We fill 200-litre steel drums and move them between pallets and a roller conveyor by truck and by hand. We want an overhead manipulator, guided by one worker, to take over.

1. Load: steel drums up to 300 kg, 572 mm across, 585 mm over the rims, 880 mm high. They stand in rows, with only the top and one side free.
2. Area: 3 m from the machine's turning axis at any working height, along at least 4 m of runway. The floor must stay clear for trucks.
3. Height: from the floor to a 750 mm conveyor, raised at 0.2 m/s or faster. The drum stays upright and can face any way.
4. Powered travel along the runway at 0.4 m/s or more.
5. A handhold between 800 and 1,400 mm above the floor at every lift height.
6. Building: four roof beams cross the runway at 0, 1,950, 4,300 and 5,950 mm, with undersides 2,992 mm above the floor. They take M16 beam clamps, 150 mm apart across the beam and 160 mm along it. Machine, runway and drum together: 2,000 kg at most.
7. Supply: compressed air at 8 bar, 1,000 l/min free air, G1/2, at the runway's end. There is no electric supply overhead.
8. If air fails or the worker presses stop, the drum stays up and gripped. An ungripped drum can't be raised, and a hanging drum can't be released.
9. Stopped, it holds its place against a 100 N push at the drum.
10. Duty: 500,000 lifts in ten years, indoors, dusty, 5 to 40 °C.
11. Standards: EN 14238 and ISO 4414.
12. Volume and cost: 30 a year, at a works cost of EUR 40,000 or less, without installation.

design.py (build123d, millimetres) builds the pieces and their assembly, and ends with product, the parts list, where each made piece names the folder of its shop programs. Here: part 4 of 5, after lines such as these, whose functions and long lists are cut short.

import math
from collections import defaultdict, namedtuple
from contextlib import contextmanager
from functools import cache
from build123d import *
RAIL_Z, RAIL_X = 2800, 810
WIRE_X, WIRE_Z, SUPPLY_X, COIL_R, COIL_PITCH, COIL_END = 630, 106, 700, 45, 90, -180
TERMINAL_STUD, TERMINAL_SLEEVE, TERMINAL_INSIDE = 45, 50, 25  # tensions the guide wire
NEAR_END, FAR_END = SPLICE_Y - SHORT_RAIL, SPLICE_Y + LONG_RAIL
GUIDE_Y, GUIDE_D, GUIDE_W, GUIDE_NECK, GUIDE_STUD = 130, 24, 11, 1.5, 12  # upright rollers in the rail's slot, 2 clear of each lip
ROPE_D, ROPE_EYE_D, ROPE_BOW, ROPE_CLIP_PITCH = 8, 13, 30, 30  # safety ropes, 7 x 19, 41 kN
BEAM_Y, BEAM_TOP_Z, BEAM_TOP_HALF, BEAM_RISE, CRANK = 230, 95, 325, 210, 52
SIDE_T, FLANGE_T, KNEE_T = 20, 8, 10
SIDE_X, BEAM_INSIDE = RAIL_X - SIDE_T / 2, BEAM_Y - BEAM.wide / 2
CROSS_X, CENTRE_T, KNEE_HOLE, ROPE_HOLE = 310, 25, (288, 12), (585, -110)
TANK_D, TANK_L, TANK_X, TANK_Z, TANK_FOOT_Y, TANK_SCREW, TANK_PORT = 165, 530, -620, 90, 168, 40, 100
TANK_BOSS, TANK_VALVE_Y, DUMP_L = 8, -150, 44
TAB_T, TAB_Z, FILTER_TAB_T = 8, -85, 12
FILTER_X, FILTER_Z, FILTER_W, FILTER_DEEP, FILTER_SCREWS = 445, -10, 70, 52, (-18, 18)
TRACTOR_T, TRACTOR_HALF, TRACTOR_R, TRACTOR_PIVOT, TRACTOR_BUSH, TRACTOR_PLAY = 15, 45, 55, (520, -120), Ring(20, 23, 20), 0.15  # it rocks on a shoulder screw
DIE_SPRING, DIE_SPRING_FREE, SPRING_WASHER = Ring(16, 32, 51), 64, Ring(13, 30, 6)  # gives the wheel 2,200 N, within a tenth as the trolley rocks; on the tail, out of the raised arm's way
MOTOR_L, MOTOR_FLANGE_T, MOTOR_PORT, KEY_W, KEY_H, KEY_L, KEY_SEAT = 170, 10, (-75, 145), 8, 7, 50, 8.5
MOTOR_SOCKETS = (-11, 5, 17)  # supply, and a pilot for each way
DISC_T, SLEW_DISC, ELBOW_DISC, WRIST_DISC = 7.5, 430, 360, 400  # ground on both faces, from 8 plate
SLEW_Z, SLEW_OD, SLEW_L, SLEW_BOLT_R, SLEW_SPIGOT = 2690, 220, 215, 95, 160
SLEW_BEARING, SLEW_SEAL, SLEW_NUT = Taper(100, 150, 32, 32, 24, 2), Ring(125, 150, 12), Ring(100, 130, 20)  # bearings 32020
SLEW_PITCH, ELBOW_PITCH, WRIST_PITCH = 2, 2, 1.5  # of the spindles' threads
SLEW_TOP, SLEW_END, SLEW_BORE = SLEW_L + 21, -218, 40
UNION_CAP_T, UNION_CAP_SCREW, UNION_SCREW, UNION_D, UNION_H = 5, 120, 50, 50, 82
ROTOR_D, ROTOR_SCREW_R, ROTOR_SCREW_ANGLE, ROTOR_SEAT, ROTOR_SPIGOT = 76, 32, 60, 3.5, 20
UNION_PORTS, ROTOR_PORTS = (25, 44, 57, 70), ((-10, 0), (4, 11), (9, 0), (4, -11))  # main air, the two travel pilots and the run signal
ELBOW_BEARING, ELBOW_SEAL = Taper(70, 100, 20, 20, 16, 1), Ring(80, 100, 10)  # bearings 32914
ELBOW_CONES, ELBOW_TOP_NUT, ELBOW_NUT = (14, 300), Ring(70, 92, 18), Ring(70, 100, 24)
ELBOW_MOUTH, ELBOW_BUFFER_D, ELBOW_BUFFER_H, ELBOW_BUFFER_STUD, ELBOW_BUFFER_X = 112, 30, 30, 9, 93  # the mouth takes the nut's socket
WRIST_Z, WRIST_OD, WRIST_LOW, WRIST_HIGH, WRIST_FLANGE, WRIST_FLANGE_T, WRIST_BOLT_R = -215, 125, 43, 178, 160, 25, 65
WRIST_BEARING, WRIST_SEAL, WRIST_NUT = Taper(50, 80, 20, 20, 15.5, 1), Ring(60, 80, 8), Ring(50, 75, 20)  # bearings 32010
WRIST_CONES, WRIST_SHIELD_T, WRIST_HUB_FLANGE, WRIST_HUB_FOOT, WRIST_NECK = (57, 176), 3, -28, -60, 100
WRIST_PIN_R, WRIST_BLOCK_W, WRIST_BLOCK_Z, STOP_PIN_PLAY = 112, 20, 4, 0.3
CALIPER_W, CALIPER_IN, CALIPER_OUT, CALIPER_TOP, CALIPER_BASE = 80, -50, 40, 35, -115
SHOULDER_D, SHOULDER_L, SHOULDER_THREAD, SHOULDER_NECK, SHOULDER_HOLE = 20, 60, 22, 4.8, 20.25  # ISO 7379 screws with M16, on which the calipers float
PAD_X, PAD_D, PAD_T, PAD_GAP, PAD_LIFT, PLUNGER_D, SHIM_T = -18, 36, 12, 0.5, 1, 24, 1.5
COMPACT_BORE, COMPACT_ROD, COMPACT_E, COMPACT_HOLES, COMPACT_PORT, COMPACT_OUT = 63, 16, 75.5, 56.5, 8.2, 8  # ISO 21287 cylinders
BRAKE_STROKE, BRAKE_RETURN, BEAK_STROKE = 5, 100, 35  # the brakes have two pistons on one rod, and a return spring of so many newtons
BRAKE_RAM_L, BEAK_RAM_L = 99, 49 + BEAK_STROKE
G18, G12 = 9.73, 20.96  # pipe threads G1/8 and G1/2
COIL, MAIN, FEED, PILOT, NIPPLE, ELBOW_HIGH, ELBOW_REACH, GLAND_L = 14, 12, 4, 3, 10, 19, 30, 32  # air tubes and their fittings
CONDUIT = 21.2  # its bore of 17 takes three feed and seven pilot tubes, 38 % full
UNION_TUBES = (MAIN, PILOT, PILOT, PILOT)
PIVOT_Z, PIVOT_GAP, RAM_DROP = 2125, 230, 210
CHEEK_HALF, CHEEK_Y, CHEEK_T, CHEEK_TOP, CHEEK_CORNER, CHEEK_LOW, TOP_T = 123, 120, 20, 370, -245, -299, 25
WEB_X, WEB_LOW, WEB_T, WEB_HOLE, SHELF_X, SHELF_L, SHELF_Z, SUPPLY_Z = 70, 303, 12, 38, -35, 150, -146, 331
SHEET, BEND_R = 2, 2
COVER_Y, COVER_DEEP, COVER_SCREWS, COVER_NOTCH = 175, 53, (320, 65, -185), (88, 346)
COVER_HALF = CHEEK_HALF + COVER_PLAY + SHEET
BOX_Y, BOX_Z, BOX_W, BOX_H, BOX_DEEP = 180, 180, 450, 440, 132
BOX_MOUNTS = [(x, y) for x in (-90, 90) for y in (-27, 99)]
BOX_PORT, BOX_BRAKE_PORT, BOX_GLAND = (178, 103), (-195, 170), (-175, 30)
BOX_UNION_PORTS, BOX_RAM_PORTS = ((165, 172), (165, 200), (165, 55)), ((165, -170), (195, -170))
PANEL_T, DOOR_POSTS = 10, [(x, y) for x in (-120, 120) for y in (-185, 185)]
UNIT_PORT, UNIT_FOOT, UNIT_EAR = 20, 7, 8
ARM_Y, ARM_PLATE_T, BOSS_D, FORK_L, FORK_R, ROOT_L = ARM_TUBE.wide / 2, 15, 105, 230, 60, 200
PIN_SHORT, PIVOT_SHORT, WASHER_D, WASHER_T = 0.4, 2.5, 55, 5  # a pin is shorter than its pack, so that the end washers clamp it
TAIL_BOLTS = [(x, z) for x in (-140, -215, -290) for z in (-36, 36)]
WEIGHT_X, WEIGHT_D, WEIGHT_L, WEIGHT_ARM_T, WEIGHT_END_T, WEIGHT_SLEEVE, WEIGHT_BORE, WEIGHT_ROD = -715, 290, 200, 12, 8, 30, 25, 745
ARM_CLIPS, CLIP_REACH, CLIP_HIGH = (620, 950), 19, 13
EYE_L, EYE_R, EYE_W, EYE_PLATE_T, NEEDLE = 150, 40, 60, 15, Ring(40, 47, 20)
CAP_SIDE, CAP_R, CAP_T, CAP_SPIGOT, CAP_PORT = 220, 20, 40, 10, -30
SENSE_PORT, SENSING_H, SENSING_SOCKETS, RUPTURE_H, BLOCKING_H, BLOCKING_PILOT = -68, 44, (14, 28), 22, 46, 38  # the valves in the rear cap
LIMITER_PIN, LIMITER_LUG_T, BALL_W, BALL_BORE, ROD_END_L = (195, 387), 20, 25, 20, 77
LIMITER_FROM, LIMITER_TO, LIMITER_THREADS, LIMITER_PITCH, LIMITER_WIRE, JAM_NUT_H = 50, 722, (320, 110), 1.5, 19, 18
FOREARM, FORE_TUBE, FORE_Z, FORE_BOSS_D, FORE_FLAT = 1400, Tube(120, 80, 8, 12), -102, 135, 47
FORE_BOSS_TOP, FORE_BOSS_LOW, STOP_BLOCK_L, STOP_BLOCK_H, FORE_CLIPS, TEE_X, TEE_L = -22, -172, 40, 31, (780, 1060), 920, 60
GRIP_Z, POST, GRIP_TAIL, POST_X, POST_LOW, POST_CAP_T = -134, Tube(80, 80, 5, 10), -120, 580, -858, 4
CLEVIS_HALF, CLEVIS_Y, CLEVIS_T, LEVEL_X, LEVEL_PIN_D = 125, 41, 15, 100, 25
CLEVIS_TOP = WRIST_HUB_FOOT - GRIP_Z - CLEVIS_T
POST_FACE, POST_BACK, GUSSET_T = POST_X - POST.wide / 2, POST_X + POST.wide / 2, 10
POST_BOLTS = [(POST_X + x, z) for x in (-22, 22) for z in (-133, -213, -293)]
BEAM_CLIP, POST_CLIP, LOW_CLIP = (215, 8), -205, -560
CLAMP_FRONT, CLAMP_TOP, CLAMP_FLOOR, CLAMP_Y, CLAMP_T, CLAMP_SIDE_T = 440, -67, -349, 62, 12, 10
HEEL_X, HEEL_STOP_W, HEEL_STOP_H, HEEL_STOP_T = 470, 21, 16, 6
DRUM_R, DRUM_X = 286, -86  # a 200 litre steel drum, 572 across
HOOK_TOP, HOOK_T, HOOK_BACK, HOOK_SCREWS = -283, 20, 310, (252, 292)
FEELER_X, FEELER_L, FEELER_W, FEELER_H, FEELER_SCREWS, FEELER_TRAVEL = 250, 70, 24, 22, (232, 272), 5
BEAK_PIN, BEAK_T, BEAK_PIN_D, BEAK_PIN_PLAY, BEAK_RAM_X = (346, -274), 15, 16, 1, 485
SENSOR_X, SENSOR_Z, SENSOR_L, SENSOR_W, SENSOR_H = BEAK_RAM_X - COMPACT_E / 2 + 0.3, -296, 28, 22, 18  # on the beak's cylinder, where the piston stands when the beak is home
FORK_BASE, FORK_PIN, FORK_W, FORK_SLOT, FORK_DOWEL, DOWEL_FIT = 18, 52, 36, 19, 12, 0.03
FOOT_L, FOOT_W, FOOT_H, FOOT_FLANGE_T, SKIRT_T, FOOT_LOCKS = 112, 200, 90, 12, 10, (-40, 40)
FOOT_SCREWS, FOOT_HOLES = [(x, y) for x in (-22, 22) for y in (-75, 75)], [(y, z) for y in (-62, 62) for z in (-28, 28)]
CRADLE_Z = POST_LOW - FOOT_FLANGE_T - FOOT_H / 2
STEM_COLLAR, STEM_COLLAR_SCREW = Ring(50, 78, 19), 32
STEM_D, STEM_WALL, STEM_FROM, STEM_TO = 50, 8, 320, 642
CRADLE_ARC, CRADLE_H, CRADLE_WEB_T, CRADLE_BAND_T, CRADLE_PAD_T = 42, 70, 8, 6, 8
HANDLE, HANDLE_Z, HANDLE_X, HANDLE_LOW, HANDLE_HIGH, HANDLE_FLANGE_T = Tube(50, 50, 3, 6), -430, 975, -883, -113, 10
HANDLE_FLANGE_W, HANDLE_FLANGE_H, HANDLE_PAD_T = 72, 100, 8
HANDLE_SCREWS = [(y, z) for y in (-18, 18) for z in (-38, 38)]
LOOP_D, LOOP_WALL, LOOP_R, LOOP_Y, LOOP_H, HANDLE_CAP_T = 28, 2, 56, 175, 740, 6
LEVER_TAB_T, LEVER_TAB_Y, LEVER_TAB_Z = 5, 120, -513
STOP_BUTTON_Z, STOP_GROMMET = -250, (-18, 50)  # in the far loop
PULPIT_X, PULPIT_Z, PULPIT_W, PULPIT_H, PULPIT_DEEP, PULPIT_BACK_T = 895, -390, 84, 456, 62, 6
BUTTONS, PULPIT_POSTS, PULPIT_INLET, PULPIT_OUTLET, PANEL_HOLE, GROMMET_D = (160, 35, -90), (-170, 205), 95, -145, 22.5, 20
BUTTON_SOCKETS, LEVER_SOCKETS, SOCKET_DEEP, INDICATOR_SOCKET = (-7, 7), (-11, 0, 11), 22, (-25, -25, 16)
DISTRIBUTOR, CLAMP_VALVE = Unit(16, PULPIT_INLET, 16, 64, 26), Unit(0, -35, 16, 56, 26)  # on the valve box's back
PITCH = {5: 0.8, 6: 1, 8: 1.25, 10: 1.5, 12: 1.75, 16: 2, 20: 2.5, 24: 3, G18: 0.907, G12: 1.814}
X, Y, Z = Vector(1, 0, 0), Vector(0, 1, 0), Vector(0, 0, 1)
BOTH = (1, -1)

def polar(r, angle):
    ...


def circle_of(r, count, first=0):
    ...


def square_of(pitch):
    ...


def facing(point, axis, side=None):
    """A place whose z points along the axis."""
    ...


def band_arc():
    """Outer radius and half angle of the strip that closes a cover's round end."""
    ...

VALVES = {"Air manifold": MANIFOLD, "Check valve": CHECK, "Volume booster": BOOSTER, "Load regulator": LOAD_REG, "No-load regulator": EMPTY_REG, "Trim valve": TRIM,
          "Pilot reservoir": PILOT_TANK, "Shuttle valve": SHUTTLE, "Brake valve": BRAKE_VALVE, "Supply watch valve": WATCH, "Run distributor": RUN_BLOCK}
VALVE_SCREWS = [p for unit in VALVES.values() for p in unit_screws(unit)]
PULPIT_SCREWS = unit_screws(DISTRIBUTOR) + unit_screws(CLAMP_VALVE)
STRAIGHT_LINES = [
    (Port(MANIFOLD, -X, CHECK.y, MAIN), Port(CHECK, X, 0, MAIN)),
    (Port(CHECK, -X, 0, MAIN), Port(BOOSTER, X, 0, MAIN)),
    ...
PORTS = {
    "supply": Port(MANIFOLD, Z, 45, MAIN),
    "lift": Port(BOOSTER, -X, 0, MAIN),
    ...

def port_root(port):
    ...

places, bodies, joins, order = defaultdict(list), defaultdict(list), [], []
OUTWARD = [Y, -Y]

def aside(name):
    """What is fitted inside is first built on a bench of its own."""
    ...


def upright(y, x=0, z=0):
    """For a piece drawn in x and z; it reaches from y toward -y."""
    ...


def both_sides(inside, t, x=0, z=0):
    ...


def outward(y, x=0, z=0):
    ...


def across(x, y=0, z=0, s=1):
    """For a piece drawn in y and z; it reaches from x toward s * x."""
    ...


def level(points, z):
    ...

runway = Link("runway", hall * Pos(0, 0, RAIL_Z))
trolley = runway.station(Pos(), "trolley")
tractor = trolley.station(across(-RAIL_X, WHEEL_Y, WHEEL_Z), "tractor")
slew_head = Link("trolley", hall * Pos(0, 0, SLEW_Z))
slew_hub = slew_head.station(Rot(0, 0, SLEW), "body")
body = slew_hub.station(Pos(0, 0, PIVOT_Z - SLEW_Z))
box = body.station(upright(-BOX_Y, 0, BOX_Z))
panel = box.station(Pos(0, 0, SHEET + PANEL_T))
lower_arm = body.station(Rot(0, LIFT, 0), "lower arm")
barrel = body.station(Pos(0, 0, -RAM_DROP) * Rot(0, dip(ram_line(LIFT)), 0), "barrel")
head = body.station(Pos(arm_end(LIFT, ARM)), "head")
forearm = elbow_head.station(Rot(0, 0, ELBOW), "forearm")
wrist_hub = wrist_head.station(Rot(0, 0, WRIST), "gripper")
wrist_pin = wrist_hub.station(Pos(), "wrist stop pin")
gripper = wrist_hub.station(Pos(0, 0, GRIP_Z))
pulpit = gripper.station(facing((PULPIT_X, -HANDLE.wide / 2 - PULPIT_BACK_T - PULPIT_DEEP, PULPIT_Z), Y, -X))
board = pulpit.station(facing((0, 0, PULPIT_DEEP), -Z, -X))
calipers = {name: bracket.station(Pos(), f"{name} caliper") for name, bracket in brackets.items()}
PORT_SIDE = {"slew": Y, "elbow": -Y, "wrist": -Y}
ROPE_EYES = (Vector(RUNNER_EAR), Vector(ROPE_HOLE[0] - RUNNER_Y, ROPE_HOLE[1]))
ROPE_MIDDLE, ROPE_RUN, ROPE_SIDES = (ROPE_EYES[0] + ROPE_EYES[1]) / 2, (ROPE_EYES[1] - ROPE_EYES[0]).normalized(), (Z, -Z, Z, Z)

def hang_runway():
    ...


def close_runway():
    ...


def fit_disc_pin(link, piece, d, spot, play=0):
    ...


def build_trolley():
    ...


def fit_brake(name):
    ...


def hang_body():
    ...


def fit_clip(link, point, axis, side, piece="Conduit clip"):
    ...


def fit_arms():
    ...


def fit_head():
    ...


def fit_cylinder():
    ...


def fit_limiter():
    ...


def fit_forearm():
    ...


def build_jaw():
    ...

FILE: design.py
def fit_cradle():
    gripper.fit("Foot block", Pos(POST_X, 0, CRADLE_Z), -Z)
    gripper.screw("Cap screw", 10, 30, [(POST_X + x, y, POST_LOW) for x, y in FOOT_SCREWS])
    with aside("cradle") as unit:
        web = gripper.fit("Cradle web", Pos(DRUM_X, 0, CRADLE_Z - CRADLE_WEB_T / 2))
        stem = gripper.fit("Cradle stem", across(STEM_FROM, 0, CRADLE_Z), travel=100, weld=[web])
        band = gripper.fit("Cradle band", Pos(DRUM_X, 0, CRADLE_Z - CRADLE_H / 2), -X, weld=[web])
        gripper.fit("Cradle pad", Pos(DRUM_X, 0, CRADLE_Z - CRADLE_H / 2), -X, glue=[band])
        ring = gripper.station(across(POST_X - FOOT_L / 2, 0, CRADLE_Z, -1))
        ring.fit("Shaft collar", Pos(), -Z, 160, clamp=[stem])
        ring.screw("Cap screw", 8, 25, [(STEM_COLLAR_SCREW, 7, STEM_COLLAR.width / 2)], Y)
    gripper.bring(unit, -X, 140)
    gripper.screw("Cap screw", 8, 80, [(POST_X + x, -STEM_D / 2 - 80, CRADLE_Z) for x in FOOT_LOCKS], -Y)


def fit_gland(link, point, axis):
    link.fit("Conduit gland", facing(point, axis), travel=20)
    link.fit("Gland nut M25", facing(Vector(point) - axis * SHEET, -axis), path=[-axis * 10, Z * 80])


HANDLE_VALVES = {"Air distributor": DISTRIBUTOR, "Clamp valve": CLAMP_VALVE}


def fit_handle():
    foot, near = POST_BACK + HANDLE_PAD_T + HANDLE_FLANGE_T, -HANDLE.wide / 2
    with aside("valve box") as lid:
        pulpit.fit("Valve box", Pos())
        fit_gland(pulpit, (PULPIT_W / 2, PULPIT_INLET, PULPIT_DEEP / 2), X)
        fit_gland(pulpit, (0, -PULPIT_H / 2, PULPIT_DEEP / 2), -Y)
        pulpit.fit("Latching button valve", facing((0, BUTTONS[0], SHEET), -Z), Z, 90)
        pulpit.fit("Button valve", [facing((0, y, SHEET), -Z, -X) for y in BUTTONS[1:]], Z, 90)
        pulpit.fit("Bezel nut M22", [facing((0, y, 0), -Z) for y in BUTTONS], travel=25)
    with aside("handle") as unit:
        arm = gripper.fit("Handle arm", upright(0, foot, HANDLE_Z))
        gripper.fit("Handle flange", across(POST_BACK + HANDLE_PAD_T, 0, HANDLE_Z), -X, weld=[arm])
        column = gripper.fit("Handle column", facing((HANDLE_X, 0, HANDLE_LOW), -Y, Z), X, weld=[arm])
        gripper.fit("Handle cap", [facing((HANDLE_X, 0, z), s * Z) for z, s in zip((HANDLE_HIGH, HANDLE_LOW), BOTH)], weld=[column])
        loops = gripper.fit("Handle loop", [across(HANDLE_X, s * HANDLE.wide / 2, (HANDLE_LOW + HANDLE_HIGH - LOOP_H) / 2, s) for s in BOTH], OUTWARD, weld=[column])
        gripper.fit("Lever tab", [across(HANDLE_X - s * LEVER_TAB_T / 2, 0, LEVER_TAB_Z, s) for s in BOTH], X, weld=[column, loops])
        gripper.fit("Lever tab", across(HANDLE_X - LEVER_TAB_T / 2, 0, STOP_BUTTON_Z), X, weld=[column, loops[:1]])
        gripper.fit("Valve box back", upright(near, PULPIT_X, PULPIT_Z), weld=[arm])
    gripper.bring(unit, X)
    gripper.screw("Cap screw", 6, 16, [(foot, y, HANDLE_Z + z) for y, z in HANDLE_SCREWS], X)
    gripper.fit("Load indicator", Pos(HANDLE_X, 0, HANDLE_HIGH + HANDLE_CAP_T))
    board.fit("Grommet 20x6", [Pos(x, y, -PULPIT_BACK_T) for x, y in ((0, PULPIT_OUTLET), STOP_GROMMET)], travel=15)
    for name, valve in HANDLE_VALVES.items():
        board.fit(name, Pos(valve.x, valve.y))
    board.screw("Cap screw", 5, 12, level(PULPIT_SCREWS, UNIT_FOOT))
    board.fit("Standoff M5x60", [Pos(0, y) for y in PULPIT_POSTS], travel=15)
    pulpit.bring(lid, path=[-Z * 3, -Z * 70])
    pulpit.screw("Button screw", 5, 10, [(0, y, 0) for y in PULPIT_POSTS], -Z)
    for name, s in zip(("Travel lever valve", "Lift lever valve"), BOTH):
        gripper.fit(name, across(HANDLE_X - LEVER_TAB_T / 2, s * LEVER_TAB_Y, LEVER_TAB_Z), -X, 70)
    gripper.fit("Bezel nut M22", [across(HANDLE_X + LEVER_TAB_T / 2, s * LEVER_TAB_Y, LEVER_TAB_Z) for s in BOTH], travel=70)
    gripper.fit("Stop valve", across(HANDLE_X - LEVER_TAB_T / 2, LEVER_TAB_Y, STOP_BUTTON_Z), -X, 20)
    gripper.fit("Stop button", across(HANDLE_X + LEVER_TAB_T / 2, LEVER_TAB_Y, STOP_BUTTON_Z), travel=20)


def fit_gripper():
    side, top = CLEVIS_Y + CLEVIS_T, CLEVIS_TOP + CLEVIS_T
    with aside("post") as lower:
        post = gripper.fit("Post", facing((POST_X, 0, POST_LOW), -Y, Z))
        gripper.fit("Post sleeve", [upright(POST.wide / 2, x, z) for x, z in POST_BOLTS], travel=POST.wide + 10, weld=[post])
        gripper.fit("Handle pad", across(POST_BACK, 0, HANDLE_Z), weld=[post])
        gripper.fit("Post cap", Pos(POST_X, 0, POST.deep / 2 - POST_CAP_T), weld=[post])
        flange = gripper.fit("Foot flange", Pos(POST_X, 0, POST_LOW - FOOT_FLANGE_T), -Z, weld=[post])
        gripper.fit("Foot skirt", [across(POST_X + s * POST.deep / 2, 0, POST_LOW, s) for s in BOTH], weld=[post, flange])
        back = gripper.fit("Clamp back", across(POST_FACE, 0, (CLAMP_TOP + CLAMP_FLOOR - CLAMP_T) / 2, -1), weld=[post])
        floor = gripper.fit("Clamp floor", Pos(BEAK_RAM_X, 0, CLAMP_FLOOR - CLAMP_T), -X, weld=[back])
        gripper.fit("Heel stop", [across(HEEL_X, s * (CLAMP_Y - HEEL_STOP_W / 2), CLAMP_FLOOR + HEEL_STOP_H / 2) for s in BOTH], Z, weld=[floor])
        gripper.fit("Clamp side", both_sides(CLAMP_Y, CLAMP_SIDE_T), OUTWARD, weld=[back, floor])
        build_jaw()
        fit_cradle()
        fit_handle()
        fit_clip(gripper, (POST_BACK, -CLIP_REACH, POST_CLIP), X, Y)
        fit_clip(gripper, (POST_X - CLIP_REACH, POST.wide / 2, LOW_CLIP), Y, X)
    with aside("gripper beam") as upper:
        beam = gripper.fit("Gripper beam", upright(0, GRIP_TAIL))
        gripper.fit("Post cap", across(GRIP_TAIL, s=-1), weld=[beam])
        gripper.fit("Corner gusset", both_sides(POST.wide / 2, GUSSET_T), OUTWARD, weld=[beam])
        fit_clip(gripper, (BEAM_CLIP[0], -POST.wide / 2, BEAM_CLIP[1] - CLIP_REACH), -Y, Z)
    with aside("wrist disc") as stop_disc:
        wrist_hub.fit("Wrist disc", Pos(0, 0, -DISC_T))
        fit_disc_pin(wrist_pin, "Stop pin", 16, facing((WRIST_PIN_R, 0, 0), -Z), STOP_PIN_PLAY)
    with aside("gripper") as unit:
        plate = gripper.fit("Clevis top", Pos(0, 0, CLEVIS_TOP))
        gripper.fit("Clevis side", both_sides(CLEVIS_Y, CLEVIS_T), OUTWARD, weld=[plate])
        hub = wrist_hub.fit("Wrist hub", Pos(), weld=[plate])
        ribs = [Rot(0, 0, angle) * upright(GUSSET_T / 2, WRIST_NECK / 2, WRIST_HUB_FOOT) for angle in (30, 150, 210, 330)]
        wrist_hub.fit("Hub rib", ribs, [Plane(rib).x_dir for rib in ribs], weld=[hub, plate])
        gripper.bring(upper, -Z, 110)
        gripper.fit("Levelling pin", facing((0, -side, 0), Y), -Y, 130)
        gripper.fit("End washer", facing((0, side, 0), Y))
        gripper.screw("Button screw", 10, 25, [(0, side + WASHER_T, 0)], Y)
        gripper.fit("Thin nut M12", [Pos(s * LEVEL_X, 0, top) for s in BOTH])
        gripper.screw("Hex bolt", 12, 45, [(s * LEVEL_X, 0, POST.deep / 2 + 45) for s in BOTH])
        wrist_hub.bring(stop_disc)
        wrist_hub.fit("Wrist spindle", Pos())
        wrist_hub.screw("Hex bolt", 12, 50, level(circle_of(WRIST_BOLT_R, 6), WRIST_FLANGE_T))
        gripper.bring(lower, -Z, 380)
        gripper.bolt("Cap screw", 10, 120, [(x, -POST.wide / 2 - GUSSET_T, z) for x, z in POST_BOLTS], -Y, POST.wide + 2 * GUSSET_T)
    gripper.bring(unit, -Z, 190)
    wrist_hub.fit("Wrist shield", Pos(0, 0, WRIST_CONES[1]), travel=35)
    wrist_hub.fit("Shaft nut M50", Pos(0, 0, WRIST_CONES[1] + WRIST_SHIELD_T), travel=35)
    fit_brake("wrist")


def fit_counterweight():
    inside = ARM_Y + ARM_PLATE_T
    with aside("counterweight") as unit:
        lower_arm.fit("Middle weight", upright(inside, WEIGHT_X))
        lower_arm.fit("Weight rod", facing((WEIGHT_X, WEIGHT_ROD / 2, 0), Y), travel=470)
        lower_arm.fit("Weight arm", both_sides(inside, WEIGHT_ARM_T), OUTWARD, 290)
        y = inside + WEIGHT_ARM_T
        for piece, length in (("Outer weight", WEIGHT_L), ("Weight end plate", WEIGHT_END_T), ("Weight sleeve", WEIGHT_SLEEVE), ("Lock nut M24", 0)):
            lower_arm.fit(piece, outward(y, WEIGHT_X), travel=WEIGHT_ROD / 2 + 10 - y)
            y += length
    lower_arm.bring(unit, -X, 240)
    for s in BOTH:
        lower_arm.screw("Cap screw", 12, 25, [(x, s * (inside + WEIGHT_ARM_T), z) for x, z in TAIL_BOLTS], s * Y)


def fit_covers():
    for s, name in zip(BOTH, ("Near cover", "Far cover")):
        with aside(name) as unit:
            sheet = body.fit(name, facing((0, s * COVER_Y, 0), -s * Y, s * X))
            body.fit("Cover band", facing((0, s * (COVER_Y - SHEET), CHEEK_LOW + band_arc()[0]), -s * Y, -Z), weld=[sheet])
        body.bring(unit, s * Y, 70)
        for x in BOTH:
            body.screw("Button screw", 5, 10, [(x * COVER_HALF, s * (CHEEK_Y + CHEEK_T / 2), z) for z in COVER_SCREWS], x * X)


def fit_control_box():
    box.fit("Box standoff", [Pos(x, y, CHEEK_Y + CHEEK_T - BOX_Y) for x, y in BOX_MOUNTS])
    with aside("control box") as unit:
        box.fit("Control box", Pos())
        box.fit("Main bulkhead", [facing((s * BOX_PORT[0], BOX_PORT[1], 0), -Z, s * Y) for s in BOTH], travel=25)
        box.fit("Pipe nut G1/2", [Pos(s * BOX_PORT[0], BOX_PORT[1], SHEET) for s in BOTH], travel=140)
        box.fit("Brake bulkhead", facing((*BOX_BRAKE_PORT, 0), -Z, -X), travel=25)
        box.fit("Pilot bulkhead", [facing((*port, 0), -Z, way) for ports, way in ((BOX_UNION_PORTS, X), (BOX_RAM_PORTS, -Y)) for port in ports], travel=25)
        box.fit("Pipe nut G1/8", [Pos(*port, SHEET) for port in (BOX_BRAKE_PORT, *BOX_UNION_PORTS, *BOX_RAM_PORTS)], travel=140)
        box.fit("Valve panel", Pos(0, 0, SHEET), travel=140)
        fit_gland(box, (BOX_GLAND[0], -BOX_H / 2, BOX_GLAND[1]), -Y)
        for name, valve in VALVES.items():
            panel.fit(name, Pos(valve.x, valve.y), travel=140)
        panel.screw("Cap screw", 5, 16, level(VALVE_SCREWS, UNIT_FOOT))
        panel.fit("Standoff M6x120", [Pos(x, y) for x, y in DOOR_POSTS], travel=140)
    box.bring(unit)
    panel.screw("Cap screw", 10, 65, level(BOX_MOUNTS, 0))
    box.fit("Box door", facing((0, 0, BOX_DEEP + SHEET), -Z), Z)
    box.screw("Button screw", 6, 12, level(DOOR_POSTS, BOX_DEEP + SHEET))


for stage in (hang_runway, build_trolley, close_runway, hang_body, fit_arms, fit_head, fit_cylinder, fit_limiter, fit_forearm, fit_gripper, fit_counterweight,
              fit_covers, fit_control_box):
    stage()


# Hoses and ropes

TUBE_BLUE, TUBE_BLACK = "#4f9bd9 plastic", "black plastic"


def hose(d, finish, *through):
    return {"d": d, "finish": finish, "through": list(through)}


def bent(link, d, *corners):
    """The way of an air tube in straight runs, bent at each corner to a radius of 3.2 diameters."""
    points = [Vector(corner) for corner in corners]
    ways = [(b - a).normalized() for a, b in zip(points, points[1:])]
    through = [link.via(*points[0], ways[0])]
    for corner, a, b in zip(points[1:], ways, ways[1:]):
        r, half = 3.2 * d, math.radians(a.get_angle(b) / 2)
        crest = [link.via(*corner + (b - a).normalized() * r * (1 / math.cos(half) - 1), a + b)] if half > 0.4 else []
        through += [link.via(*corner - a * r * math.tan(half), a), *crest, link.via(*corner + b * r * math.tan(half), b)]
    return [*through, link.via(*points[-1], ways[-1])]


def laid(link, d, *corners, finish=TUBE_BLUE):
    return hose(d, finish, *bent(link, d, *corners))


def plugged(link, bottom, way):
    """A tube's last, straight run into a push-in socket."""
    return [link.via(*bottom - way * NIPPLE, way), link.via(*bottom, way)]


def unplugged(link, bottom, way):
    """A tube's first, straight run out of one."""
    return [link.via(*bottom, way), link.via(*bottom + way * NIPPLE, way)]


def straight(start, way, run):
    """A tube's end, and its first corner."""
    return [Vector(start), Vector(start) + way * run]


def socket_bottom(port):
    return Vector(port.unit.x, port.unit.y) + port_root(port) + port.way * 2


def out_of(name, run):
    return straight(socket_bottom(PORTS[name]), PORTS[name].way, run - 2)


def into(name, run):
    return out_of(name, run)[::-1]


def in_bundle(k, count):
    """The place of a tube in the conduit: the handle's feed in the middle, and the others round it."""
    return polar(5.4, 360 * k / count) if k else (0, 0)


def coil():
    """The supply hose hangs in turns on its guide wire; the last of them ride with the trolley."""
    centre, first = WIRE_Z + (5 + COIL) / 2 - COIL_R, FAR_END - 150
    points = []
    for quarter in range(4 * ((first - COIL_END) // COIL_PITCH) + 2):
        (x, z), (dx, dz), y = polar(COIL_R, -90 * quarter), polar(2 * math.pi * COIL_R, -90 * quarter - 90), first - quarter * COIL_PITCH / 4
        points.append((trolley if y < 0 else runway).via(WIRE_X + x, y, centre + z, (dx, -COIL_PITCH, dz)))
    return points


def supply_hoses():
    filter_y, (knee_x, knee_z) = FILTER_TAB_T + FILTER_DEEP / 2 - BEAM_INSIDE, KNEE_HOLE
    tank_x, dump_y = TANK_X + TANK_D / 2, TANK_L / 2 + TANK_BOSS
    union = [Vector(-UNION_D / 2 - 2, 0, SLEW_Z + SLEW_L + CENTRE_T + UNION_CAP_T - RAIL_Z + z) for z in UNION_PORTS]
    motor = [plugged(tractor, Vector(-17, MOTOR_PORT[0], TRACTOR_HALF + TRACTOR_T + MOTOR_PORT[1] + z), X) for z in MOTOR_SOCKETS]
    return [
        hose(5, "zinc steel", runway.via(WIRE_X, NEAR_END + TERMINAL_INSIDE + 10, WIRE_Z, Y), runway.via(WIRE_X, FAR_END - TERMINAL_INSIDE - 10, WIRE_Z, Y)),
        hose(COIL, "#f2d21b plastic", *unplugged(runway, Vector(SUPPLY_X, FAR_END - 5, WIRE_Z), -Y), *coil(),
             *plugged(trolley, Vector(FILTER_X + FILTER_W / 2 + 2, filter_y, FILTER_Z), -X)),
        hose(MAIN, TUBE_BLUE, *unplugged(trolley, Vector(FILTER_X - FILTER_W / 2 - 2, filter_y, FILTER_Z), -X), trolley.via(knee_x, -BEAM_Y + 8, knee_z, -Y),
             trolley.via(knee_x, -BEAM_Y - 8, knee_z, -Y), trolley.via(knee_x - 70, -300, knee_z - 20, -X), trolley.via(70 - knee_x, -300, knee_z + 5, -X),
             trolley.via(-knee_x, -BEAM_Y - 8, knee_z, Y), trolley.via(-knee_x, -BEAM_Y + 8, knee_z, Y), trolley.via(-380, -TANK_PORT - 10, 10, (-1, 0.2, 0.2)),
             *plugged(trolley, Vector(tank_x + 2, -TANK_PORT, TANK_Z), -X)),
        hose(MAIN, TUBE_BLUE, *unplugged(trolley, Vector(tank_x + 2, TANK_PORT, TANK_Z), X), trolley.via(-CROSS_X - 50, 50, union[0].Z, (1, -0.3, 0)), *plugged(trolley, union[0], X)),
        hose(MAIN, TUBE_BLACK, *unplugged(trolley, Vector(TANK_X, dump_y + DUMP_L + 2, TANK_Z), Y), *motor[0]),
        *[hose(PILOT, TUBE_BLACK, *unplugged(trolley, port, -X), trolley.via(-420, 300, port.Z - 30, (-0.6, 1, -0.6)), *end) for port, end in zip(union[1:], motor[1:])],
        hose(PILOT, TUBE_BLACK, *unplugged(trolley, union[3], -X), trolley.via(-450, 230, 190, (-1, 0.8, -0.4)), *plugged(trolley, Vector(TANK_X + 17, dump_y + DUMP_L / 2, TANK_Z), -X)),
    ]


def safety_rope(runner, side):
    """A sling through the runner's ear and the trolley's side plate; its ends overlap in the two clips."""
    half, lap = (ROPE_EYES[1] - ROPE_EYES[0]).length / 2 - ROPE_BOW, ROPE_RUN.cross(Z) * (ROPE_D / 2 + 0.2)

    def on_loop(end, angle):
        out, along = polar(1, angle)
        shift = lap * max(out, 0) ** 2 * (1 if angle < 180 else -1)
        return runner.via(*ROPE_MIDDLE + ROPE_RUN * (end * half + along * ROPE_BOW) + side * out * ROPE_BOW + shift, ROPE_RUN * out - side * along)

    return hose(ROPE_D, "zinc steel", on_loop(-1, 0), *[on_loop(end, start + 45 * k) for end, start in ((1, 0), (-1, 180)) for k in range(5)], on_loop(1, 360))


def body_hoses():
    """Down the slew spindle to the control box, and from there to the lift cylinder's valves and the slew brake."""
    def down(k, rise=0):
        x, y = ROTOR_PORTS[k]
        return bent(body, UNION_TUBES[k], (x, y, SLEW_Z + SLEW_TOP - ROTOR_SPIGOT + 8 - PIVOT_Z), (x, y, SUPPLY_Z + rise), (110, y, SUPPLY_Z + rise))

    def behind_box(port, way):
        return Vector(*port, -ELBOW_HIGH) + way * (ELBOW_REACH - 8)

    def on_cap(port, high, out):
        return Vector(EYE_L + EYE_PLATE_T + CAP_T / 2, -CAP_SIDE / 2 - high, port) + out

    unions, rams = [plugged(box, behind_box(port, X), -X) for port in BOX_UNION_PORTS], [unplugged(box, behind_box(port, -Y), -Y) for port in BOX_RAM_PORTS]
    signal, (permit, sensing) = RUPTURE_H + BLOCKING_PILOT, [on_cap(SENSE_PORT, high, X * 14) for high in SENSING_SOCKETS]
    return [
        hose(MAIN, TUBE_BLACK, *down(0), body.via(BOX_PORT[0], -100, 362, -Y), *plugged(box, behind_box(BOX_PORT, Y), -Y)),
        hose(PILOT, TUBE_BLACK, *down(1), body.via(225, -110, 350, -Y), *unions[0]),
        hose(PILOT, TUBE_BLACK, *down(2, 11), body.via(225, -110, 385, -Y), *unions[1]),
        hose(PILOT, TUBE_BLACK, *down(3), body.via(155, -90, 322, (0.5, -1, -0.3)), body.via(235, -150, 265, -Z), *unions[2]),
        hose(MAIN, TUBE_BLACK, *unplugged(box, behind_box((-BOX_PORT[0], BOX_PORT[1]), -Y), -Y), body.via(-200, -160, 40, -Z), body.via(-190, -165, -45, (0.5, -0.2, -1)),
             body.via(-135, -184, -88, (1, -0.1, -0.3)), body.via(-60, -184, -100, X), body.via(110, -184, -110, X),
             *plugged(barrel, on_cap(CAP_PORT, RUPTURE_H + ELBOW_HIGH, Z * (ELBOW_REACH - 8)), -Z)),
        hose(PILOT, TUBE_BLACK, *rams[0], body.via(285, -178, -115, -Z), *plugged(barrel, on_cap(CAP_PORT, signal, Z * 14), -Z)),
        laid(barrel, PILOT, *straight(on_cap(CAP_PORT, signal, X * 14), X, 25), *straight(sensing, X, 25)[::-1], finish=TUBE_BLACK),
        hose(PILOT, TUBE_BLACK, *rams[1], body.via(335, -150, -170, -Z), *plugged(barrel, permit, -X)),
        hose(FEED, TUBE_BLACK, *unplugged(box, behind_box(BOX_BRAKE_PORT, -X), -X), body.via(-265, -120, 352, Y), *brake_inlet("slew")),
    ]


def brake_inlet(name):
    side = PORT_SIDE[name]
    return plugged(calipers[name], Vector(PAD_X, side.Y * (COMPACT_E / 2 + NIPPLE + 2), CALIPER_BASE - BRAKE_RAM_L + COMPACT_PORT), -side)


def box_hoses():
    floor = SHEET + PANEL_T

    def bulkhead(port, run):
        return straight((*port, NIPPLE - floor), Z, run)

    def conduit(k, run):
        x, z = in_bundle(k, 9)
        return straight((BOX_GLAND[0] + x, -BOX_H / 2 - 10, BOX_GLAND[1] - floor + z), Y, run)[::-1]

    return [
        *[laid(panel, a.d, socket_bottom(a), socket_bottom(b)) for a, b in STRAIGHT_LINES],
        laid(panel, MAIN, *bulkhead(BOX_PORT, 93), *into("supply", 48)),
        laid(panel, MAIN, *out_of("lift", 23), *bulkhead((-BOX_PORT[0], BOX_PORT[1]), 69)[::-1]),
        laid(panel, PILOT, *out_of("held pressure", 28), *into("shuttle inlet", 21)),
        laid(panel, PILOT, *out_of("shuttle outlet", 20), *into("booster pilot", 23)),
        laid(panel, FEED, *out_of("to handle", 29), *conduit(0, 43)),
        laid(panel, FEED, *out_of("wrist brake", 18), (-80, -194, 21), *conduit(7, 38)),
        laid(panel, FEED, *out_of("elbow brake", 17), (-71, -189, 27), *conduit(9, 33)),
        laid(panel, PILOT, *out_of("run", 24), *conduit(1, 39)),
        laid(panel, PILOT, *out_of("brake pilot", 23), *conduit(2, 51)),
        laid(panel, PILOT, *out_of("lower pilot", 23), *conduit(3, 48)),
        laid(panel, PILOT, *out_of("raise pilot", 26), *conduit(4, 85)),
        laid(panel, PILOT, *bulkhead(BOX_RAM_PORTS[1], 17), *conduit(8, 30)),
        laid(panel, PILOT, *bulkhead(BOX_UNION_PORTS[0], 24), (87, 125, 67), *conduit(5, 39)),
        laid(panel, PILOT, *bulkhead(BOX_UNION_PORTS[1], 20), (1, 60, 55), *conduit(6, 42)),
        laid(panel, FEED, *out_of("slew brake", 117), *bulkhead(BOX_BRAKE_PORT, 36)[::-1]),
        laid(panel, PILOT, *out_of("run to cylinder", 32), *bulkhead(BOX_RAM_PORTS[0], 15)[::-1]),
        laid(panel, PILOT, *out_of("run to tractor", 80), *bulkhead(BOX_UNION_PORTS[2], 90)[::-1]),
    ]

def handle_hoses():
    """In the handle's valve box, and from it to the two levers, the stop valve and the indicator."""
    middle, low = PULPIT_DEEP / 2, (0, PULPIT_OUTLET)
    column, flank = HANDLE_X - PULPIT_X, -HANDLE.wide / 2 - PULPIT_BACK_T

    def inlet(k, run):
        y, z = in_bundle(k, 7)
        return straight((-PULPIT_W / 2 - 10, PULPIT_INLET + y, middle + z), X, run)

    def outlet(k, run):
        x, z = polar(4.5, 90 * k + 45)
        return straight((x, -PULPIT_H / 2 - 10, middle + z), Y, run)

    def button(number, socket, run):
        way = -Y if number else Y
        return straight(Vector(BUTTON_SOCKETS[socket], BUTTONS[number], PULPIT_DEEP - SHEET - SOCKET_DEEP) + way * 19, way, run)

    def under_tab(y, z, run):
        return straight((column - LEVER_TAB_T / 2 - SOCKET_DEEP, z - PULPIT_Z - 19, flank - y), -Y, run)

    def lever(s, socket, run):
        return under_tab(s * LEVER_TAB_Y - LEVER_SOCKETS[socket], LEVER_TAB_Z, run)

    def stop_valve(socket, run):
        return under_tab(LEVER_TAB_Y - BUTTON_SOCKETS[socket], STOP_BUTTON_Z, run)

    def indicator(run):
        x, y, z = INDICATOR_SOCKET
        return straight((column + x - 2, HANDLE_HIGH + HANDLE_CAP_T + z - PULPIT_Z, flank - y), -X, run)

    def grommet(centre, k, inside, outside):
        return [Vector(*centre, z) + Vector(polar(4.5, 60 * k)) for z in (inside, outside)]

    feeds = [
        [*inlet(0, 34), *grommet(STOP_GROMMET, 2, 8, -10), *stop_valve(0, 19)[::-1]],
        [*out_of("from stop button", 25), *grommet(STOP_GROMMET, 0, 12, -10), *stop_valve(1, 19)[::-1]],
        [*out_of("to clamp valve", 29), *into("clamp supply", 27)],
        [*out_of("beak shut", 27), *outlet(2, 23)[::-1]],
        [*out_of("beak open", 24), (-32, -60, 25), *outlet(1, 24)[::-1]],
    ]
    pilots = [
        [*out_of("to control box", 25), *inlet(1, 22)[::-1]],
        [*out_of("to brake button", 22), (28, 195, 41), *button(0, 1, 22)[::-1]],
        [*button(0, 0, 20), (-26, 197, 31), *inlet(7, 31)[::-1]],
        [*out_of("to clamp button", 29), (23, -4, 51), *button(1, 1, 18)[::-1]],
        [*button(1, 0, 16), (-27, -7, 37), *into("shut pilot", 23)],
        [*inlet(2, 30), (-26, -126, 45), *button(2, 0, 21)[::-1]],
        [*button(2, 1, 20), (23, -127, 28), *into("open pilot", 22)],
        [*out_of("to indicator", 37), *grommet(STOP_GROMMET, 4, 9, -24), *indicator(17)[::-1]],
        [*out_of("to travel lever", 19), (26, 69, 48), (21, -90, 20), *grommet(low, 1, 8, -12), *lever(1, 1, 21)[::-1]],
        [*inlet(3, 29), (-15, -26, 11), *grommet(low, 2, 10, -9), *lever(1, 0, 20)[::-1]],
        [*inlet(4, 30), (-22, -21, 12), *grommet(low, 3, 11, -10), *lever(1, 2, 22)[::-1]],
        [*out_of("to lift lever", 23), (36, -41, 36), *grommet(low, 0, 10, -18), (46, -150, -9), *lever(-1, 1, 20)[::-1]],
        [*inlet(5, 35), (18, -13, 7), *grommet(low, 4, 12, -19), (44, -156, -9), (66, -157, 51), *lever(-1, 0, 21)[::-1]],
        [*outlet(3, 23), (7, -170, 15), *grommet(low, 5, 7, -15), (43, -190, -19), *lever(-1, 2, 17)[::-1]],
        [*outlet(0, 23), (29, -39, 5), *inlet(6, 37)[::-1]],
    ]
    return [laid(board, d, *line, finish=TUBE_BLACK) for d, lines in ((FEED, feeds), (PILOT, pilots)) for line in lines]


def arm_hoses():
    flank, top, near = -ARM_Y - CLIP_HIGH, FORE_Z + FORE_TUBE.deep / 2 + CLIP_HIGH, -POST.wide / 2 - CLIP_HIGH
    inlet, outlet = (PULPIT_W / 2, PULPIT_INLET, PULPIT_DEEP / 2), (0, -PULPIT_H / 2, PULPIT_DEEP / 2)
    low_clip = (POST_X - CLIP_REACH, -near)
    conduit = [
        *[box.via(BOX_GLAND[0], -BOX_H / 2 - drop, BOX_GLAND[1], -Y) for drop in (12, GLAND_L)], body.via(-135, -192, -200, (0.3, 0, -1)), body.via(0, -200, -292, X),
        body.via(250, -205, -190, (1, 0.1, 0.8)), *[lower_arm.via(x, flank, 0, X) for x in ARM_CLIPS], lower_arm.via(1130, -122, 0, X), lower_arm.via(1480, -122, -20, X),
        head.via(60, -130, -130, (0.3, 0, -1)), forearm.via(290, -85, -80, (1, -0.6, 0.2)), forearm.via(390, -380, -70, (0.3, -1, 0)), forearm.via(560, -510, -70, X),
        forearm.via(700, -350, -60, (-0.1, 1, 0.1)), forearm.via(670, -110, top, Y),  # slack for the elbow's whole swing
        *[forearm.via(x, 0, top, X) for x in FORE_CLIPS],
        forearm.via(1160, -38, top + 4, (1, -1, -0.3)), forearm.via(1205, -70, -115, (0, -0.1, -1)), gripper.via(-160, -170, 125, (-0.35, 0, -1)), gripper.via(-205, -150, -40, -Z),
        gripper.via(-90, -110, -168, (1, 0.2, 0)), gripper.via(75, -75, -60, (1, 0.1, 1)),
        gripper.via(BEAM_CLIP[0], near, BEAM_CLIP[1] - CLIP_REACH, X), gripper.via(440, -64, -36, X), gripper.via(575, -66, -70, (1, 0, -0.5)),
        gripper.via(636, -56, -130, (0.3, 0.5, -1)), gripper.via(POST_BACK + CLIP_HIGH, -CLIP_REACH, POST_CLIP, -Z), *[pulpit.via(inlet[0] + out, *inlet[1:], -X) for out in (GLAND_L, 12)],
    ]
    loop = [*[pulpit.via(0, outlet[1] - out, outlet[2], -Y) for out in (12, GLAND_L)], gripper.via(760, -30, -848, (-1, 0.3, 0)),
            gripper.via(590, 61, -700, (-0.4, 0, 1)), *[gripper.via(*low_clip, z, Z) for z in (LOW_CLIP, LOW_CLIP + 60)]]
    mouth = Vector(*low_clip, LOW_CLIP + 60)
    feeler = [Vector(FEELER_X + FEELER_L / 2 + 2, s * FEELER_W / 4, HOOK_TOP - HOOK_T - FEELER_H / 2) for s in BOTH]
    sensor = [Vector(SENSOR_X - SENSOR_H + 7, s * SENSOR_W / 4, SENSOR_Z - SENSOR_L / 2 - 2) for s in BOTH]
    feeds = [[gripper.via(*mouth + Vector(s * 4, 3), Z), gripper.via(BEAK_RAM_X + 15 + s * 8, 112, CLAMP_FLOOR + z - 45, (-0.3, 0, 1)),
              *plugged(gripper, Vector(BEAK_RAM_X, COMPACT_E / 2 + NIPPLE + 2, CLAMP_FLOOR + z), -Y)] for s, z in zip(BOTH, (BEAK_RAM_L - COMPACT_PORT, COMPACT_PORT))]
    feeds += [[*unplugged(forearm, Vector(TEE_X - FEED, -15, top), -Y), forearm.via(840, -58, -70, -X), forearm.via(280, -58, -65, -X), forearm.via(0, -85, -115, -X),
               forearm.via(-180, -64, -65, -X), forearm.via(-250, 40, -130, (0.2, 1, -0.8)), forearm.via(-190, 95, -195, (1, 0, -0.4)), *brake_inlet("elbow")],
              [*unplugged(forearm, Vector(TEE_X + FEED, -15, top), -Y), forearm.via(960, -55, top + 10, X), forearm.via(1030, 0, top + 28, (1, 0.6, 0)), forearm.via(FOREARM, 90, -20, X),
               *brake_inlet("wrist")]]
    pilots = [[gripper.via(*mouth + Vector(-4, -3), Z), gripper.via(510, 40, -385, (-1, -0.3, 0.3)), gripper.via(*sensor[0] - Z * 45, Z), *plugged(gripper, sensor[0], Z)],
              bent(gripper, PILOT, *straight(sensor[1], -Z, 28), (340, feeler[1].Y, -340), *straight(feeler[1], X, 25)[::-1]),
              [gripper.via(*mouth + Vector(4, -3), Z), gripper.via(510, 53, -368, -X), gripper.via(420, 47, -368, (-1, -0.2, 0)),
               gripper.via(335, feeler[0].Y, -345, (-0.5, -0.1, 1)), *plugged(gripper, feeler[0], -X)]]
    return [hose(d, TUBE_BLACK, *way) for d, ways in ((CONDUIT, (conduit, loop)), (FEED, feeds), (PILOT, pilots)) for way in ways]


# The parts list. 42CrMo4 is bought quenched and tempered. Screws in tapped holes go in with medium thread locker, and pipe threads with sealant.

S355, S235, DC01, C45, CRMO, ALU, STAINLESS = ("structural steel S355", "mild steel S235", "steel DC01", "steel C45", "alloy steel 42CrMo4", "aluminium 6061-T6",
                                               "stainless steel 304")
ORANGE, BEIGE, RED, BLUE, CREAM, ZINC, BLACK, GOLD = ("#f97a08 paint", "#b39b72 paint", "#e8141c paint", "#1d3c8c paint", "#d9d2ae paint", "zinc steel",
                                                      "blackened steel", "#ddd49a zinc steel")


def made(material, finish, names):
    return {name: {"folder": name.lower().replace(" ", "_"), "material": material, "finish": finish} for name in names.split(", ")}


def bought(name, material, finish, grams, *threads, **more):
    return {"bought": name, "material": material, "finish": finish, "grams": grams, **({"threads": list(threads)} if threads else {}), **more}


def nut_thread(d, start, end, pitch=None):
    start, end = [list(p) if isinstance(p, tuple) else [0, 0, p] for p in (start, end)]
    return {"male": False, "d": d, "pitch": pitch or PITCH[d], "from": start, "to": end}


def stud_thread(d, start, end, pitch=None):
    return {**nut_thread(d, start, end, pitch), "male": True}


def taper_bearing(code, bearing, cup_grams, cone_grams):
    name = f"taper roller bearing {code}, {bearing.bore} x {bearing.od} x {bearing.width}"
    return {f"Bearing {code} {part}": bought(name, "bearing steel 100Cr6", "ground steel", grams) for part, grams in (("cup", cup_grams), ("cone", cone_grams))}


def lip_seal(ring, grams):
    return bought(f"rotary shaft seal {ring.bore} x {ring.od} x {ring.width}, type A, nbr", "rubber", "black rubber", grams)


def shaft_nut(ring, pitch, grams):
    return bought(f"self-locking shaft nut M{ring.bore} x {pitch}", "steel", BLACK, grams, nut_thread(ring.bore, 0, ring.width, pitch))


def compact_cylinder(name, kind, stroke, length, grams, rod_grams):
    unit, end = f"compact air cylinder {COMPACT_BORE} x {stroke}, {kind}, inside thread M10", length + COMPACT_OUT
    mounts = [nut_thread(8, (x, y, 0), (x, y, 16)) for x, y in square_of(COMPACT_HOLES)]
    ports = [nut_thread(G18, (0, -COMPACT_E / 2, z), (0, 7.5 - COMPACT_E / 2, z)) for z in (COMPACT_PORT, length - COMPACT_PORT)]
    return {name: bought(unit, "aluminium", "aluminium", grams, *mounts, *ports),
            f"{name} rod": bought(unit, "stainless steel", "stainless steel", rod_grams, nut_thread(10, end, end - 16))}


def panel_unit(name, grams):
    return bought(f"{name} for a 22 mm hole, 10 bar", "plastic", "black plastic", grams, stud_thread(22, 0, 13, 1))


def circlip(size, grams):
    return bought(f"shaft circlip DIN 471 {size}", "spring steel", "blackened spring steel", grams, flexible=True)


STANDARDS = {"Cap screw": ("ISO4762", BLACK), "Button screw": ("ISO7380", ZINC), "Hex bolt": ("ISO4017", ZINC), "Lock nut": ("ISO7040", ZINC), "Nut": ("ISO4032", ZINC),
             "Thin nut": ("ISO4035", ZINC), "Stud": ("ROD", ZINC)}
FASTENERS = {name: {"bought": f"{standard} {name.split()[-1]}", "finish": finish} for name in places
             for kind, (standard, finish) in STANDARDS.items() if name.startswith(f"{kind} M")}
ROD_END = "female rod end M20 x 1.5, right-hand, bore 20, 42.5 kN"
NEEDLE_BEARING = "needle roller bush 40 x 47 x 20, 24.6 kN"
SPHERICAL = "sealed spherical roller bearing 40 x 80 x 28, greased for life, 90 kN"
UNION = "rotary air union with four passages and a flanged rotor, for one 12 mm and three 3 mm tubes, 10 bar"
MOTOR = "reversible vane air motor with planetary gearbox, pilot valve and a spring-closed 28 N m brake that the supply air opens, 28 N m at 77 rpm, 6 bar"

PIECES = {
    **made("aluminium 6063-T6", "aluminium", "Long rail, Short rail"),
    **made(S235, ZINC, "Splice plate, Hanger plate, Slot bar, End plate, Wire arm, Runner body, Runner cheek, Union cap, Tie post, Sector pin, Box standoff, End washer, "
                       "Weight sleeve, Wrist shield, Beak sleeve, Beak fork"),
    **made(S355, ORANGE, "Beam top, Beam slope, Beam end, Cross tube, Side plate, Flange plate, Knee gusset, Centre plate, Tank tab, Filter tab, Tractor plate, Motor plate, "
                         "Tractor boss, Jack lug, Spring lug, Slew housing, Slew brake bracket, Elbow brake bracket, Wrist brake bracket, Body hub, Top plate, Cheek, Body web, Body shelf, Limiter lug, "
                         "Upper tube, Lower tube, Arm cap, Arm boss, Root plate, Fork plate, Tail plate, Lever plate, Lever pad, Weight arm, Collar boss, Head plate, Head boss, "
                         "Head rib, Head back, Elbow housing, Elbow cap, Forearm boss, Wrist housing, Forearm tube, Stop block, Wrist stop, Wrist hub, Hub rib, Clevis top, Clevis side, "
                         "Gripper beam, Corner gusset, Post, Post cap, Clamp back, Clamp side, Clamp floor, Heel stop, Foot flange, Foot skirt, Cradle stem, Cradle web, Cradle band"),
    **made(S235, ORANGE, "Post sleeve, Handle pad, Handle flange, Handle arm, Handle column, Handle cap, Handle loop, Lever tab, Valve box back"),
    **made(DC01, ORANGE, "Near cover, Far cover, Cover band, Control box, Box door, Valve box"),
    **made(S235, BEIGE, "Middle weight, Outer weight"),
    **made(S235, RED, "Weight end plate"),
    **made(S355, BLACK, "Cylinder eye, Eye plate, Rear sleeve, Front sleeve, Arm spacer, Head spacer, Elbow washer, Jaw frame"),
    **made(S355, GOLD, "Jaw cheek, Jaw packer"),
    **made(C45, ZINC, "Runner axle, Brake plunger, Tie rod, Limiter rod"),
    **made(C45, BLACK, "Levelling pin, Rim hook"),
    **made(C45, "chrome", "Piston rod"),
    **made("wear steel 450 HB", BLUE, "Beak"),
    **made("hardened shaft steel", "ground steel", "Body pin, Head pin, Lever pin"),
    **made(CRMO, ORANGE, "Slew spindle, Elbow spindle"),
    **made(CRMO, BLACK, "Wrist spindle, Limiter collar"),
    **made(CRMO, ZINC, "Limiter pin, Beak pin, Stop pin"),
    **made(STAINLESS, "stainless steel", "Slew disc, Elbow disc, Wrist disc, Caliper shim, Jaw shim"),
    **made("spring steel", "blackened spring steel", "Caliper spring"),
    **made(ALU, "aluminium", "End stop, Splice core, Valve panel, Caliper, Rear cap, Front cap, Piston"),
    **made(ALU, ORANGE, "Foot block"),
    **made(ALU, RED, "Wheel cap"),
    **made(ALU, CREAM, "Barrel"),
    **made("rubber NBR", "black rubber", "Cradle pad"),
    **FASTENERS,
    "Jam nut M20": {"bought": "ISO4032 M20x1.5"},
    "Dome nut M20": {"bought": "DIN1587 M20x1.5"},
    "Weight rod": {"bought": f"ROD M24x{WEIGHT_ROD}"},
    "Fork dowel": {"bought": f"ISO2338 {FORK_DOWEL}x{FORK_W}"},
    "Cap O-ring": {"bought": "ORING 195x3"},
    "Wheel bearing outer ring": {"bought": "BEARING 6205"},
    "Wheel bearing inner ring": {"bought": "BEARING 6205"},
    **taper_bearing(32020, SLEW_BEARING, 600, 1300),
    **taper_bearing(32914, ELBOW_BEARING, 160, 330),
    **taper_bearing(32010, WRIST_BEARING, 120, 250),
    "Pivot bearing outer ring": bought(SPHERICAL, "bearing steel 100Cr6", "ground steel", 230),
    "Pivot bearing inner ring": bought(SPHERICAL, "bearing steel 100Cr6", "ground steel", 340),
    "Shim pack": bought("shim rings DIN 988 40 x 50, a pack of 3 to 7 mm in steps of 0.1", "steel", "bright steel", 28),
    "Shoulder screw": bought("shoulder screw 20 x 60, M16, ISO 7379, 12.9", "alloy steel 12.9", BLACK, 248, stud_thread(16, -SHOULDER_NECK, -SHOULDER_THREAD)),
    "Slew seal": lip_seal(SLEW_SEAL, 140),
    "Elbow seal": lip_seal(ELBOW_SEAL, 62),
    "Wrist seal": lip_seal(WRIST_SEAL, 38),
    "Shaft nut M100": shaft_nut(SLEW_NUT, SLEW_PITCH, 780),
    "Shaft nut M70": shaft_nut(ELBOW_TOP_NUT, ELBOW_PITCH, 380),
    "Clamp nut M70": shaft_nut(ELBOW_NUT, ELBOW_PITCH, 720),
    "Shaft nut M50": shaft_nut(WRIST_NUT, WRIST_PITCH, 360),
    "Circlip 16": circlip("16 x 1, groove 15.2 x 1.1", 0.8),
    "Circlip 20": circlip("20 x 1.2, groove 19 x 1.3", 1.3),
    "Circlip 30": circlip("30 x 1.5, groove 28.6 x 1.6", 3.2),
    "Needle bearing cup": bought(NEEDLE_BEARING, "case-hardened sheet steel", "bright steel", 28),
    "Needle bearing needles": bought(NEEDLE_BEARING, "bearing steel 100Cr6", "bright steel", 23),
    "Rod end": bought(ROD_END, "steel", ZINC, 286, nut_thread(20, -ROD_END_L, 33 - ROD_END_L, LIMITER_PITCH)),
    "Rod end ball": bought(ROD_END, "bearing steel", "chrome", 94),
    "Collar bush": bought("flanged composite bush 30 x 34 x 26, flange 42", "steel with bronze and PTFE lining", "tin-plated steel", 46),
    "Rod bush": bought("wrapped composite bush 40 x 44 x 40", "steel with bronze and PTFE lining", "tin-plated steel", 79),
    "Tractor bush": bought("wrapped composite bush 20 x 23 x 20", "steel with bronze and PTFE lining", "tin-plated steel", 15),
    "Beak bush": bought("wrapped composite bush 16 x 18 x 15", "steel with bronze and PTFE lining", "tin-plated steel", 6),
    "Rod wiper": bought("rod wiper 40 x 50 x 7, nbr", "rubber", "black rubber", 8),
    "Piston seal": bought("pneumatic piston U-cup 200 x 185 x 10, nbr", "rubber", "black rubber", 35, flexible=True),
    "Bonded seal": bought("bonded seal washer M20, 20.7 x 28 x 1.5, nbr lip", "steel", ZINC, 3),
    "Guide band": bought("piston guide strip 15 x 1.5, PTFE, cut for 200 bore", "PTFE", "brown plastic", 30, flexible=True),
    "Roller": bought("track roller 70 x 22, polyamide on two sealed ball bearings, bore 20, 6 kN", "polyamide", "white plastic", 210),
    "Guide roller": bought("stud roller 24 x 11, acetal tyre on a sealed needle bearing, stud M8 x 12, 1 kN", "acetal", "white plastic", 22, stud_thread(8, 0, -GUIDE_STUD)),
    "Buffer": bought("cellular polyurethane buffer 63 x 100 with a steel face, stud M10 x 28, 300 J", "polyurethane foam", "#d8b25a plastic", 260, stud_thread(10, 0, -28)),
    "Elbow buffer": bought("polyurethane buffer 30 x 30, 80 Shore A, with a steel face, stud M8 x 9", "polyurethane rubber", "black rubber", 40, stud_thread(8, 0, -ELBOW_BUFFER_STUD)),
    "Tractor spring": bought(f"die spring ISO 10243 32 x 64, heavy load, 212 N/mm, free length {DIE_SPRING_FREE}", "spring steel", "dark green paint", 120),
    "Spring washer": bought("heavy washer DIN 7349 13 x 30 x 6", "steel", ZINC, 27),
    "Drive wheel": bought("drive wheel 125 x 80, polyurethane on cast iron, bore 25 with keyway", "polyurethane rubber", "#8e2b2b plastic", 3300),
    "Wheel key": bought("parallel key DIN6885 A 8 x 7 x 50, steel C45", C45, "bright steel", 21),
    "Tractor motor": bought(MOTOR, "steel", "bright steel", 3900),
    "Tractor motor shaft": bought(MOTOR, "steel", "bright steel", 750),
    "Rotary union": bought(UNION, "aluminium", "aluminium", 340),
    "Rotary union rotor": bought(UNION, "steel", "stainless steel", 780),
    **compact_cylinder("Brake cylinder", "tandem, single-acting with spring return", BRAKE_STROKE, BRAKE_RAM_L, 1250, 135),
    **compact_cylinder("Beak cylinder", "double-acting, magnetic piston", BEAK_STROKE, BEAK_RAM_L, 845, 113),
    "Brake pad": bought("round brake pad 36 x 12, steel back tapped M6", "friction lining on steel", "dark grey", 60, nut_thread(6, 0, 8)),
    "Flow fitting": bought("push-in fitting G1/8 with flow control, 4 mm tube, 10 bar", "brass", "nickel", 16, stud_thread(G18, 0, -6)),
    "Silencer G1/8": bought("sintered air silencer G1/8", "bronze", "brass", 6, stud_thread(G18, 0, -6)),
    "Silencer G1/2": bought("sintered air silencer G1/2", "bronze", "brass", 28, stud_thread(G12, 0, -6)),
    "Rupture valve": bought("hose rupture valve G1/2, shuts at 1,100 l/min outward, with a bleed, 10 bar", "aluminium", "aluminium", 40,
                            stud_thread(G12, 0, -9), nut_thread(G12, RUPTURE_H, RUPTURE_H - 11)),
    "Blocking valve": bought("pilot-operated 2/2 blocking elbow G1/2, 12 mm tube, shut without signal, with hand bleed, 10 bar", "brass", "nickel", 130, stud_thread(G12, 0, -9)),
    "Load sensing valve": bought("screw-in threshold valve G1/8, passes its signal under a set 0.5 to 4 bar", "aluminium", "aluminium", 60, stud_thread(G18, 0, -6)),
    "Dump valve": bought("air-piloted 3/2 dump valve G1/2, vents without signal, 10 bar", "aluminium", "aluminium", 130, stud_thread(G12, 0, -9)),
    "Main bulkhead": bought("push-in bulkhead elbow G1/2, 12 mm tube, 10 bar", "brass", "nickel", 70, stud_thread(G12, 0, -16)),
    "Brake bulkhead": bought("push-in bulkhead elbow G1/8, 4 mm tube, 10 bar", "brass", "nickel", 22, stud_thread(G18, 0, -16)),
    "Pilot bulkhead": bought("push-in bulkhead elbow G1/8, 3 mm tube, 10 bar", "brass", "nickel", 20, stud_thread(G18, 0, -16)),
    "Pipe nut G1/2": bought("pipe lock nut G1/2", "brass", "nickel", 12, nut_thread(G12, 0, 5)),
    "Pipe nut G1/8": bought("pipe lock nut G1/8", "brass", "nickel", 3, nut_thread(G18, 0, 4)),
    "Shut-off valve": bought("lockable venting shut-off valve G1/2, 10 bar", "brass", "nickel", 320, stud_thread(G12, 0, -20), nut_thread(G12, 64, 50)),
    "Filter regulator": bought("air filter regulator G1/2, 0.5 to 10 bar, 5 micron", "aluminium", "light grey paint", 620),
    "Reservoir": bought("air reservoir 10 litres, 16 bar, with check valve, safety valve and drain", "steel", BLUE, 7500,
                        nut_thread(G12, (0, TANK_L / 2 + TANK_BOSS, 0), (0, TANK_L / 2 + TANK_BOSS - 12, 0)),
                        *[nut_thread(8, (x * TANK_SCREW, y * TANK_FOOT_Y, TAB_Z + TAB_T - TANK_Z), (x * TANK_SCREW, y * TANK_FOOT_Y, TAB_Z + TAB_T - TANK_Z + 10))
                          for x in BOTH for y in BOTH]),
    "Air manifold": bought("air manifold G1/2 with five outlets, 10 bar", "aluminium", "aluminium", 780),
    "Volume booster": bought("pilot-operated volume booster G1/2, 1 to 1, 10 bar", "aluminium", "aluminium", 640),
    "Check valve": bought("check valve G1/2, 10 bar", "aluminium", "aluminium", 110),
    "Load regulator": bought("precision air regulator G1/4, 0.1 to 8 bar", "aluminium", "light grey paint", 300),
    "No-load regulator": bought("precision air regulator G1/4, 0.1 to 4 bar", "aluminium", "light grey paint", 300),
    "Trim valve": bought("air-piloted 5/3 valve G1/8, closed centre, with two throttles and an inlet check, 10 bar", "aluminium", "aluminium", 280),
    "Pilot reservoir": bought("air reservoir 0.1 litre, 16 bar", "aluminium", "aluminium", 220),
    "Shuttle valve": bought("shuttle valve M5, 10 bar", "aluminium", "aluminium", 50),
    "Supply watch valve": bought("adjustable 3/2 pressure sequence valve M5, 1 to 8 bar", "aluminium", "aluminium", 70),
    "Run distributor": bought("push-in distributor block, three 3 mm tubes, 10 bar", "aluminium", "aluminium", 40),
    "Brake valve": bought("air-piloted 3/2 valve G1/8, open without signal, with an inlet check, 10 bar", "aluminium", "aluminium", 170),
    "Air distributor": bought("push-in distributor block, 4 mm to six tubes, 10 bar", "aluminium", "aluminium", 75),
    "Clamp valve": bought("double-piloted 5/2 memory valve M5, with an inlet check, 10 bar", "aluminium", "aluminium", 70),
    "Feeler valve": bought("3/2 plunger air valve M5, opens at 3 of its 8 mm, 10 bar", "aluminium", "aluminium", 95),
    "Beak sensor": bought("pneumatic proximity switch, 3/2, with its clip for a cylinder's groove, 10 bar", "plastic", "black plastic", 15),
    "Button valve": panel_unit("3/2 push-button air valve", 60),
    "Latching button valve": panel_unit("3/2 latching push-button air valve", 65),
    "Travel lever valve": panel_unit("5/3 spring-centred lever air valve", 110),
    "Lift lever valve": panel_unit("5/3 spring-centred lever air valve", 110),
    "Stop valve": panel_unit("3/2 air valve, open until it is pressed,", 60),
    "Stop button": bought("emergency stop mushroom head 40, latching, turn to release, M22 x 1", "plastic", "#e8141c plastic", 30, nut_thread(22, 0, 9, 1)),
    "Bezel nut M22": bought("panel nut M22 x 1", "brass", "nickel", 10, nut_thread(22, 0, 5, 1)),
    "Load indicator": bought("pneumatic load indicator, stud M6", "plastic", "#c9c27a plastic", 70, stud_thread(6, 0, -HANDLE_CAP_T)),
    "Conduit gland": bought("conduit fitting M25 x 1.5 for 21 mm conduit", "polyamide", "black plastic", 16, stud_thread(25, 0, -10, 1.5)),
    "Gland nut M25": bought("lock nut M25 x 1.5", "polyamide", "black plastic", 3, nut_thread(25, 0, 6, 1.5)),
    "Conduit clip": bought("one-hole clip for 21 mm conduit, M5", "steel", ZINC, 10),
    "Conduit tee": bought("split tee for 21 mm conduit, with a foot for M5", "polyamide", "black plastic", 20),
    **{f"Grommet {d}x{t}": bought(f"rubber grommet for a {d} mm hole in {t} mm plate, nbr", "rubber", "black rubber", grams)
       for d, t, grams in ((GROMMET_D, PULPIT_BACK_T, 2), (GROMMET_D, KNEE_T, 3), (WEB_HOLE, WEB_T, 6))},
    "Wire terminal": bought("swaged stud terminal M8 for 5 mm rope", "stainless steel", "stainless steel", 35, stud_thread(8, 0, TERMINAL_STUD)),
    "Rope clip": bought("wire rope clip for 8 mm rope", "steel", ZINC, 45),
    "Shaft collar": bought("clamping shaft collar 50 x 78 x 19", "steel", BLACK, 390,
                           nut_thread(8, (STEM_COLLAR_SCREW, -1, STEM_COLLAR.width / 2), (STEM_COLLAR_SCREW, -22, STEM_COLLAR.width / 2))),
    "Standoff M5x60": bought("male-female hexagon standoff M5 x 60 + 6", "steel", ZINC, 25, stud_thread(5, 0, -6), nut_thread(5, 60, 47.5)),
    "Standoff M6x120": bought("male-female hexagon standoff M6 x 120 + 10", "steel", ZINC, 80, stud_thread(6, 0, -10), nut_thread(6, 120, 105)),
}
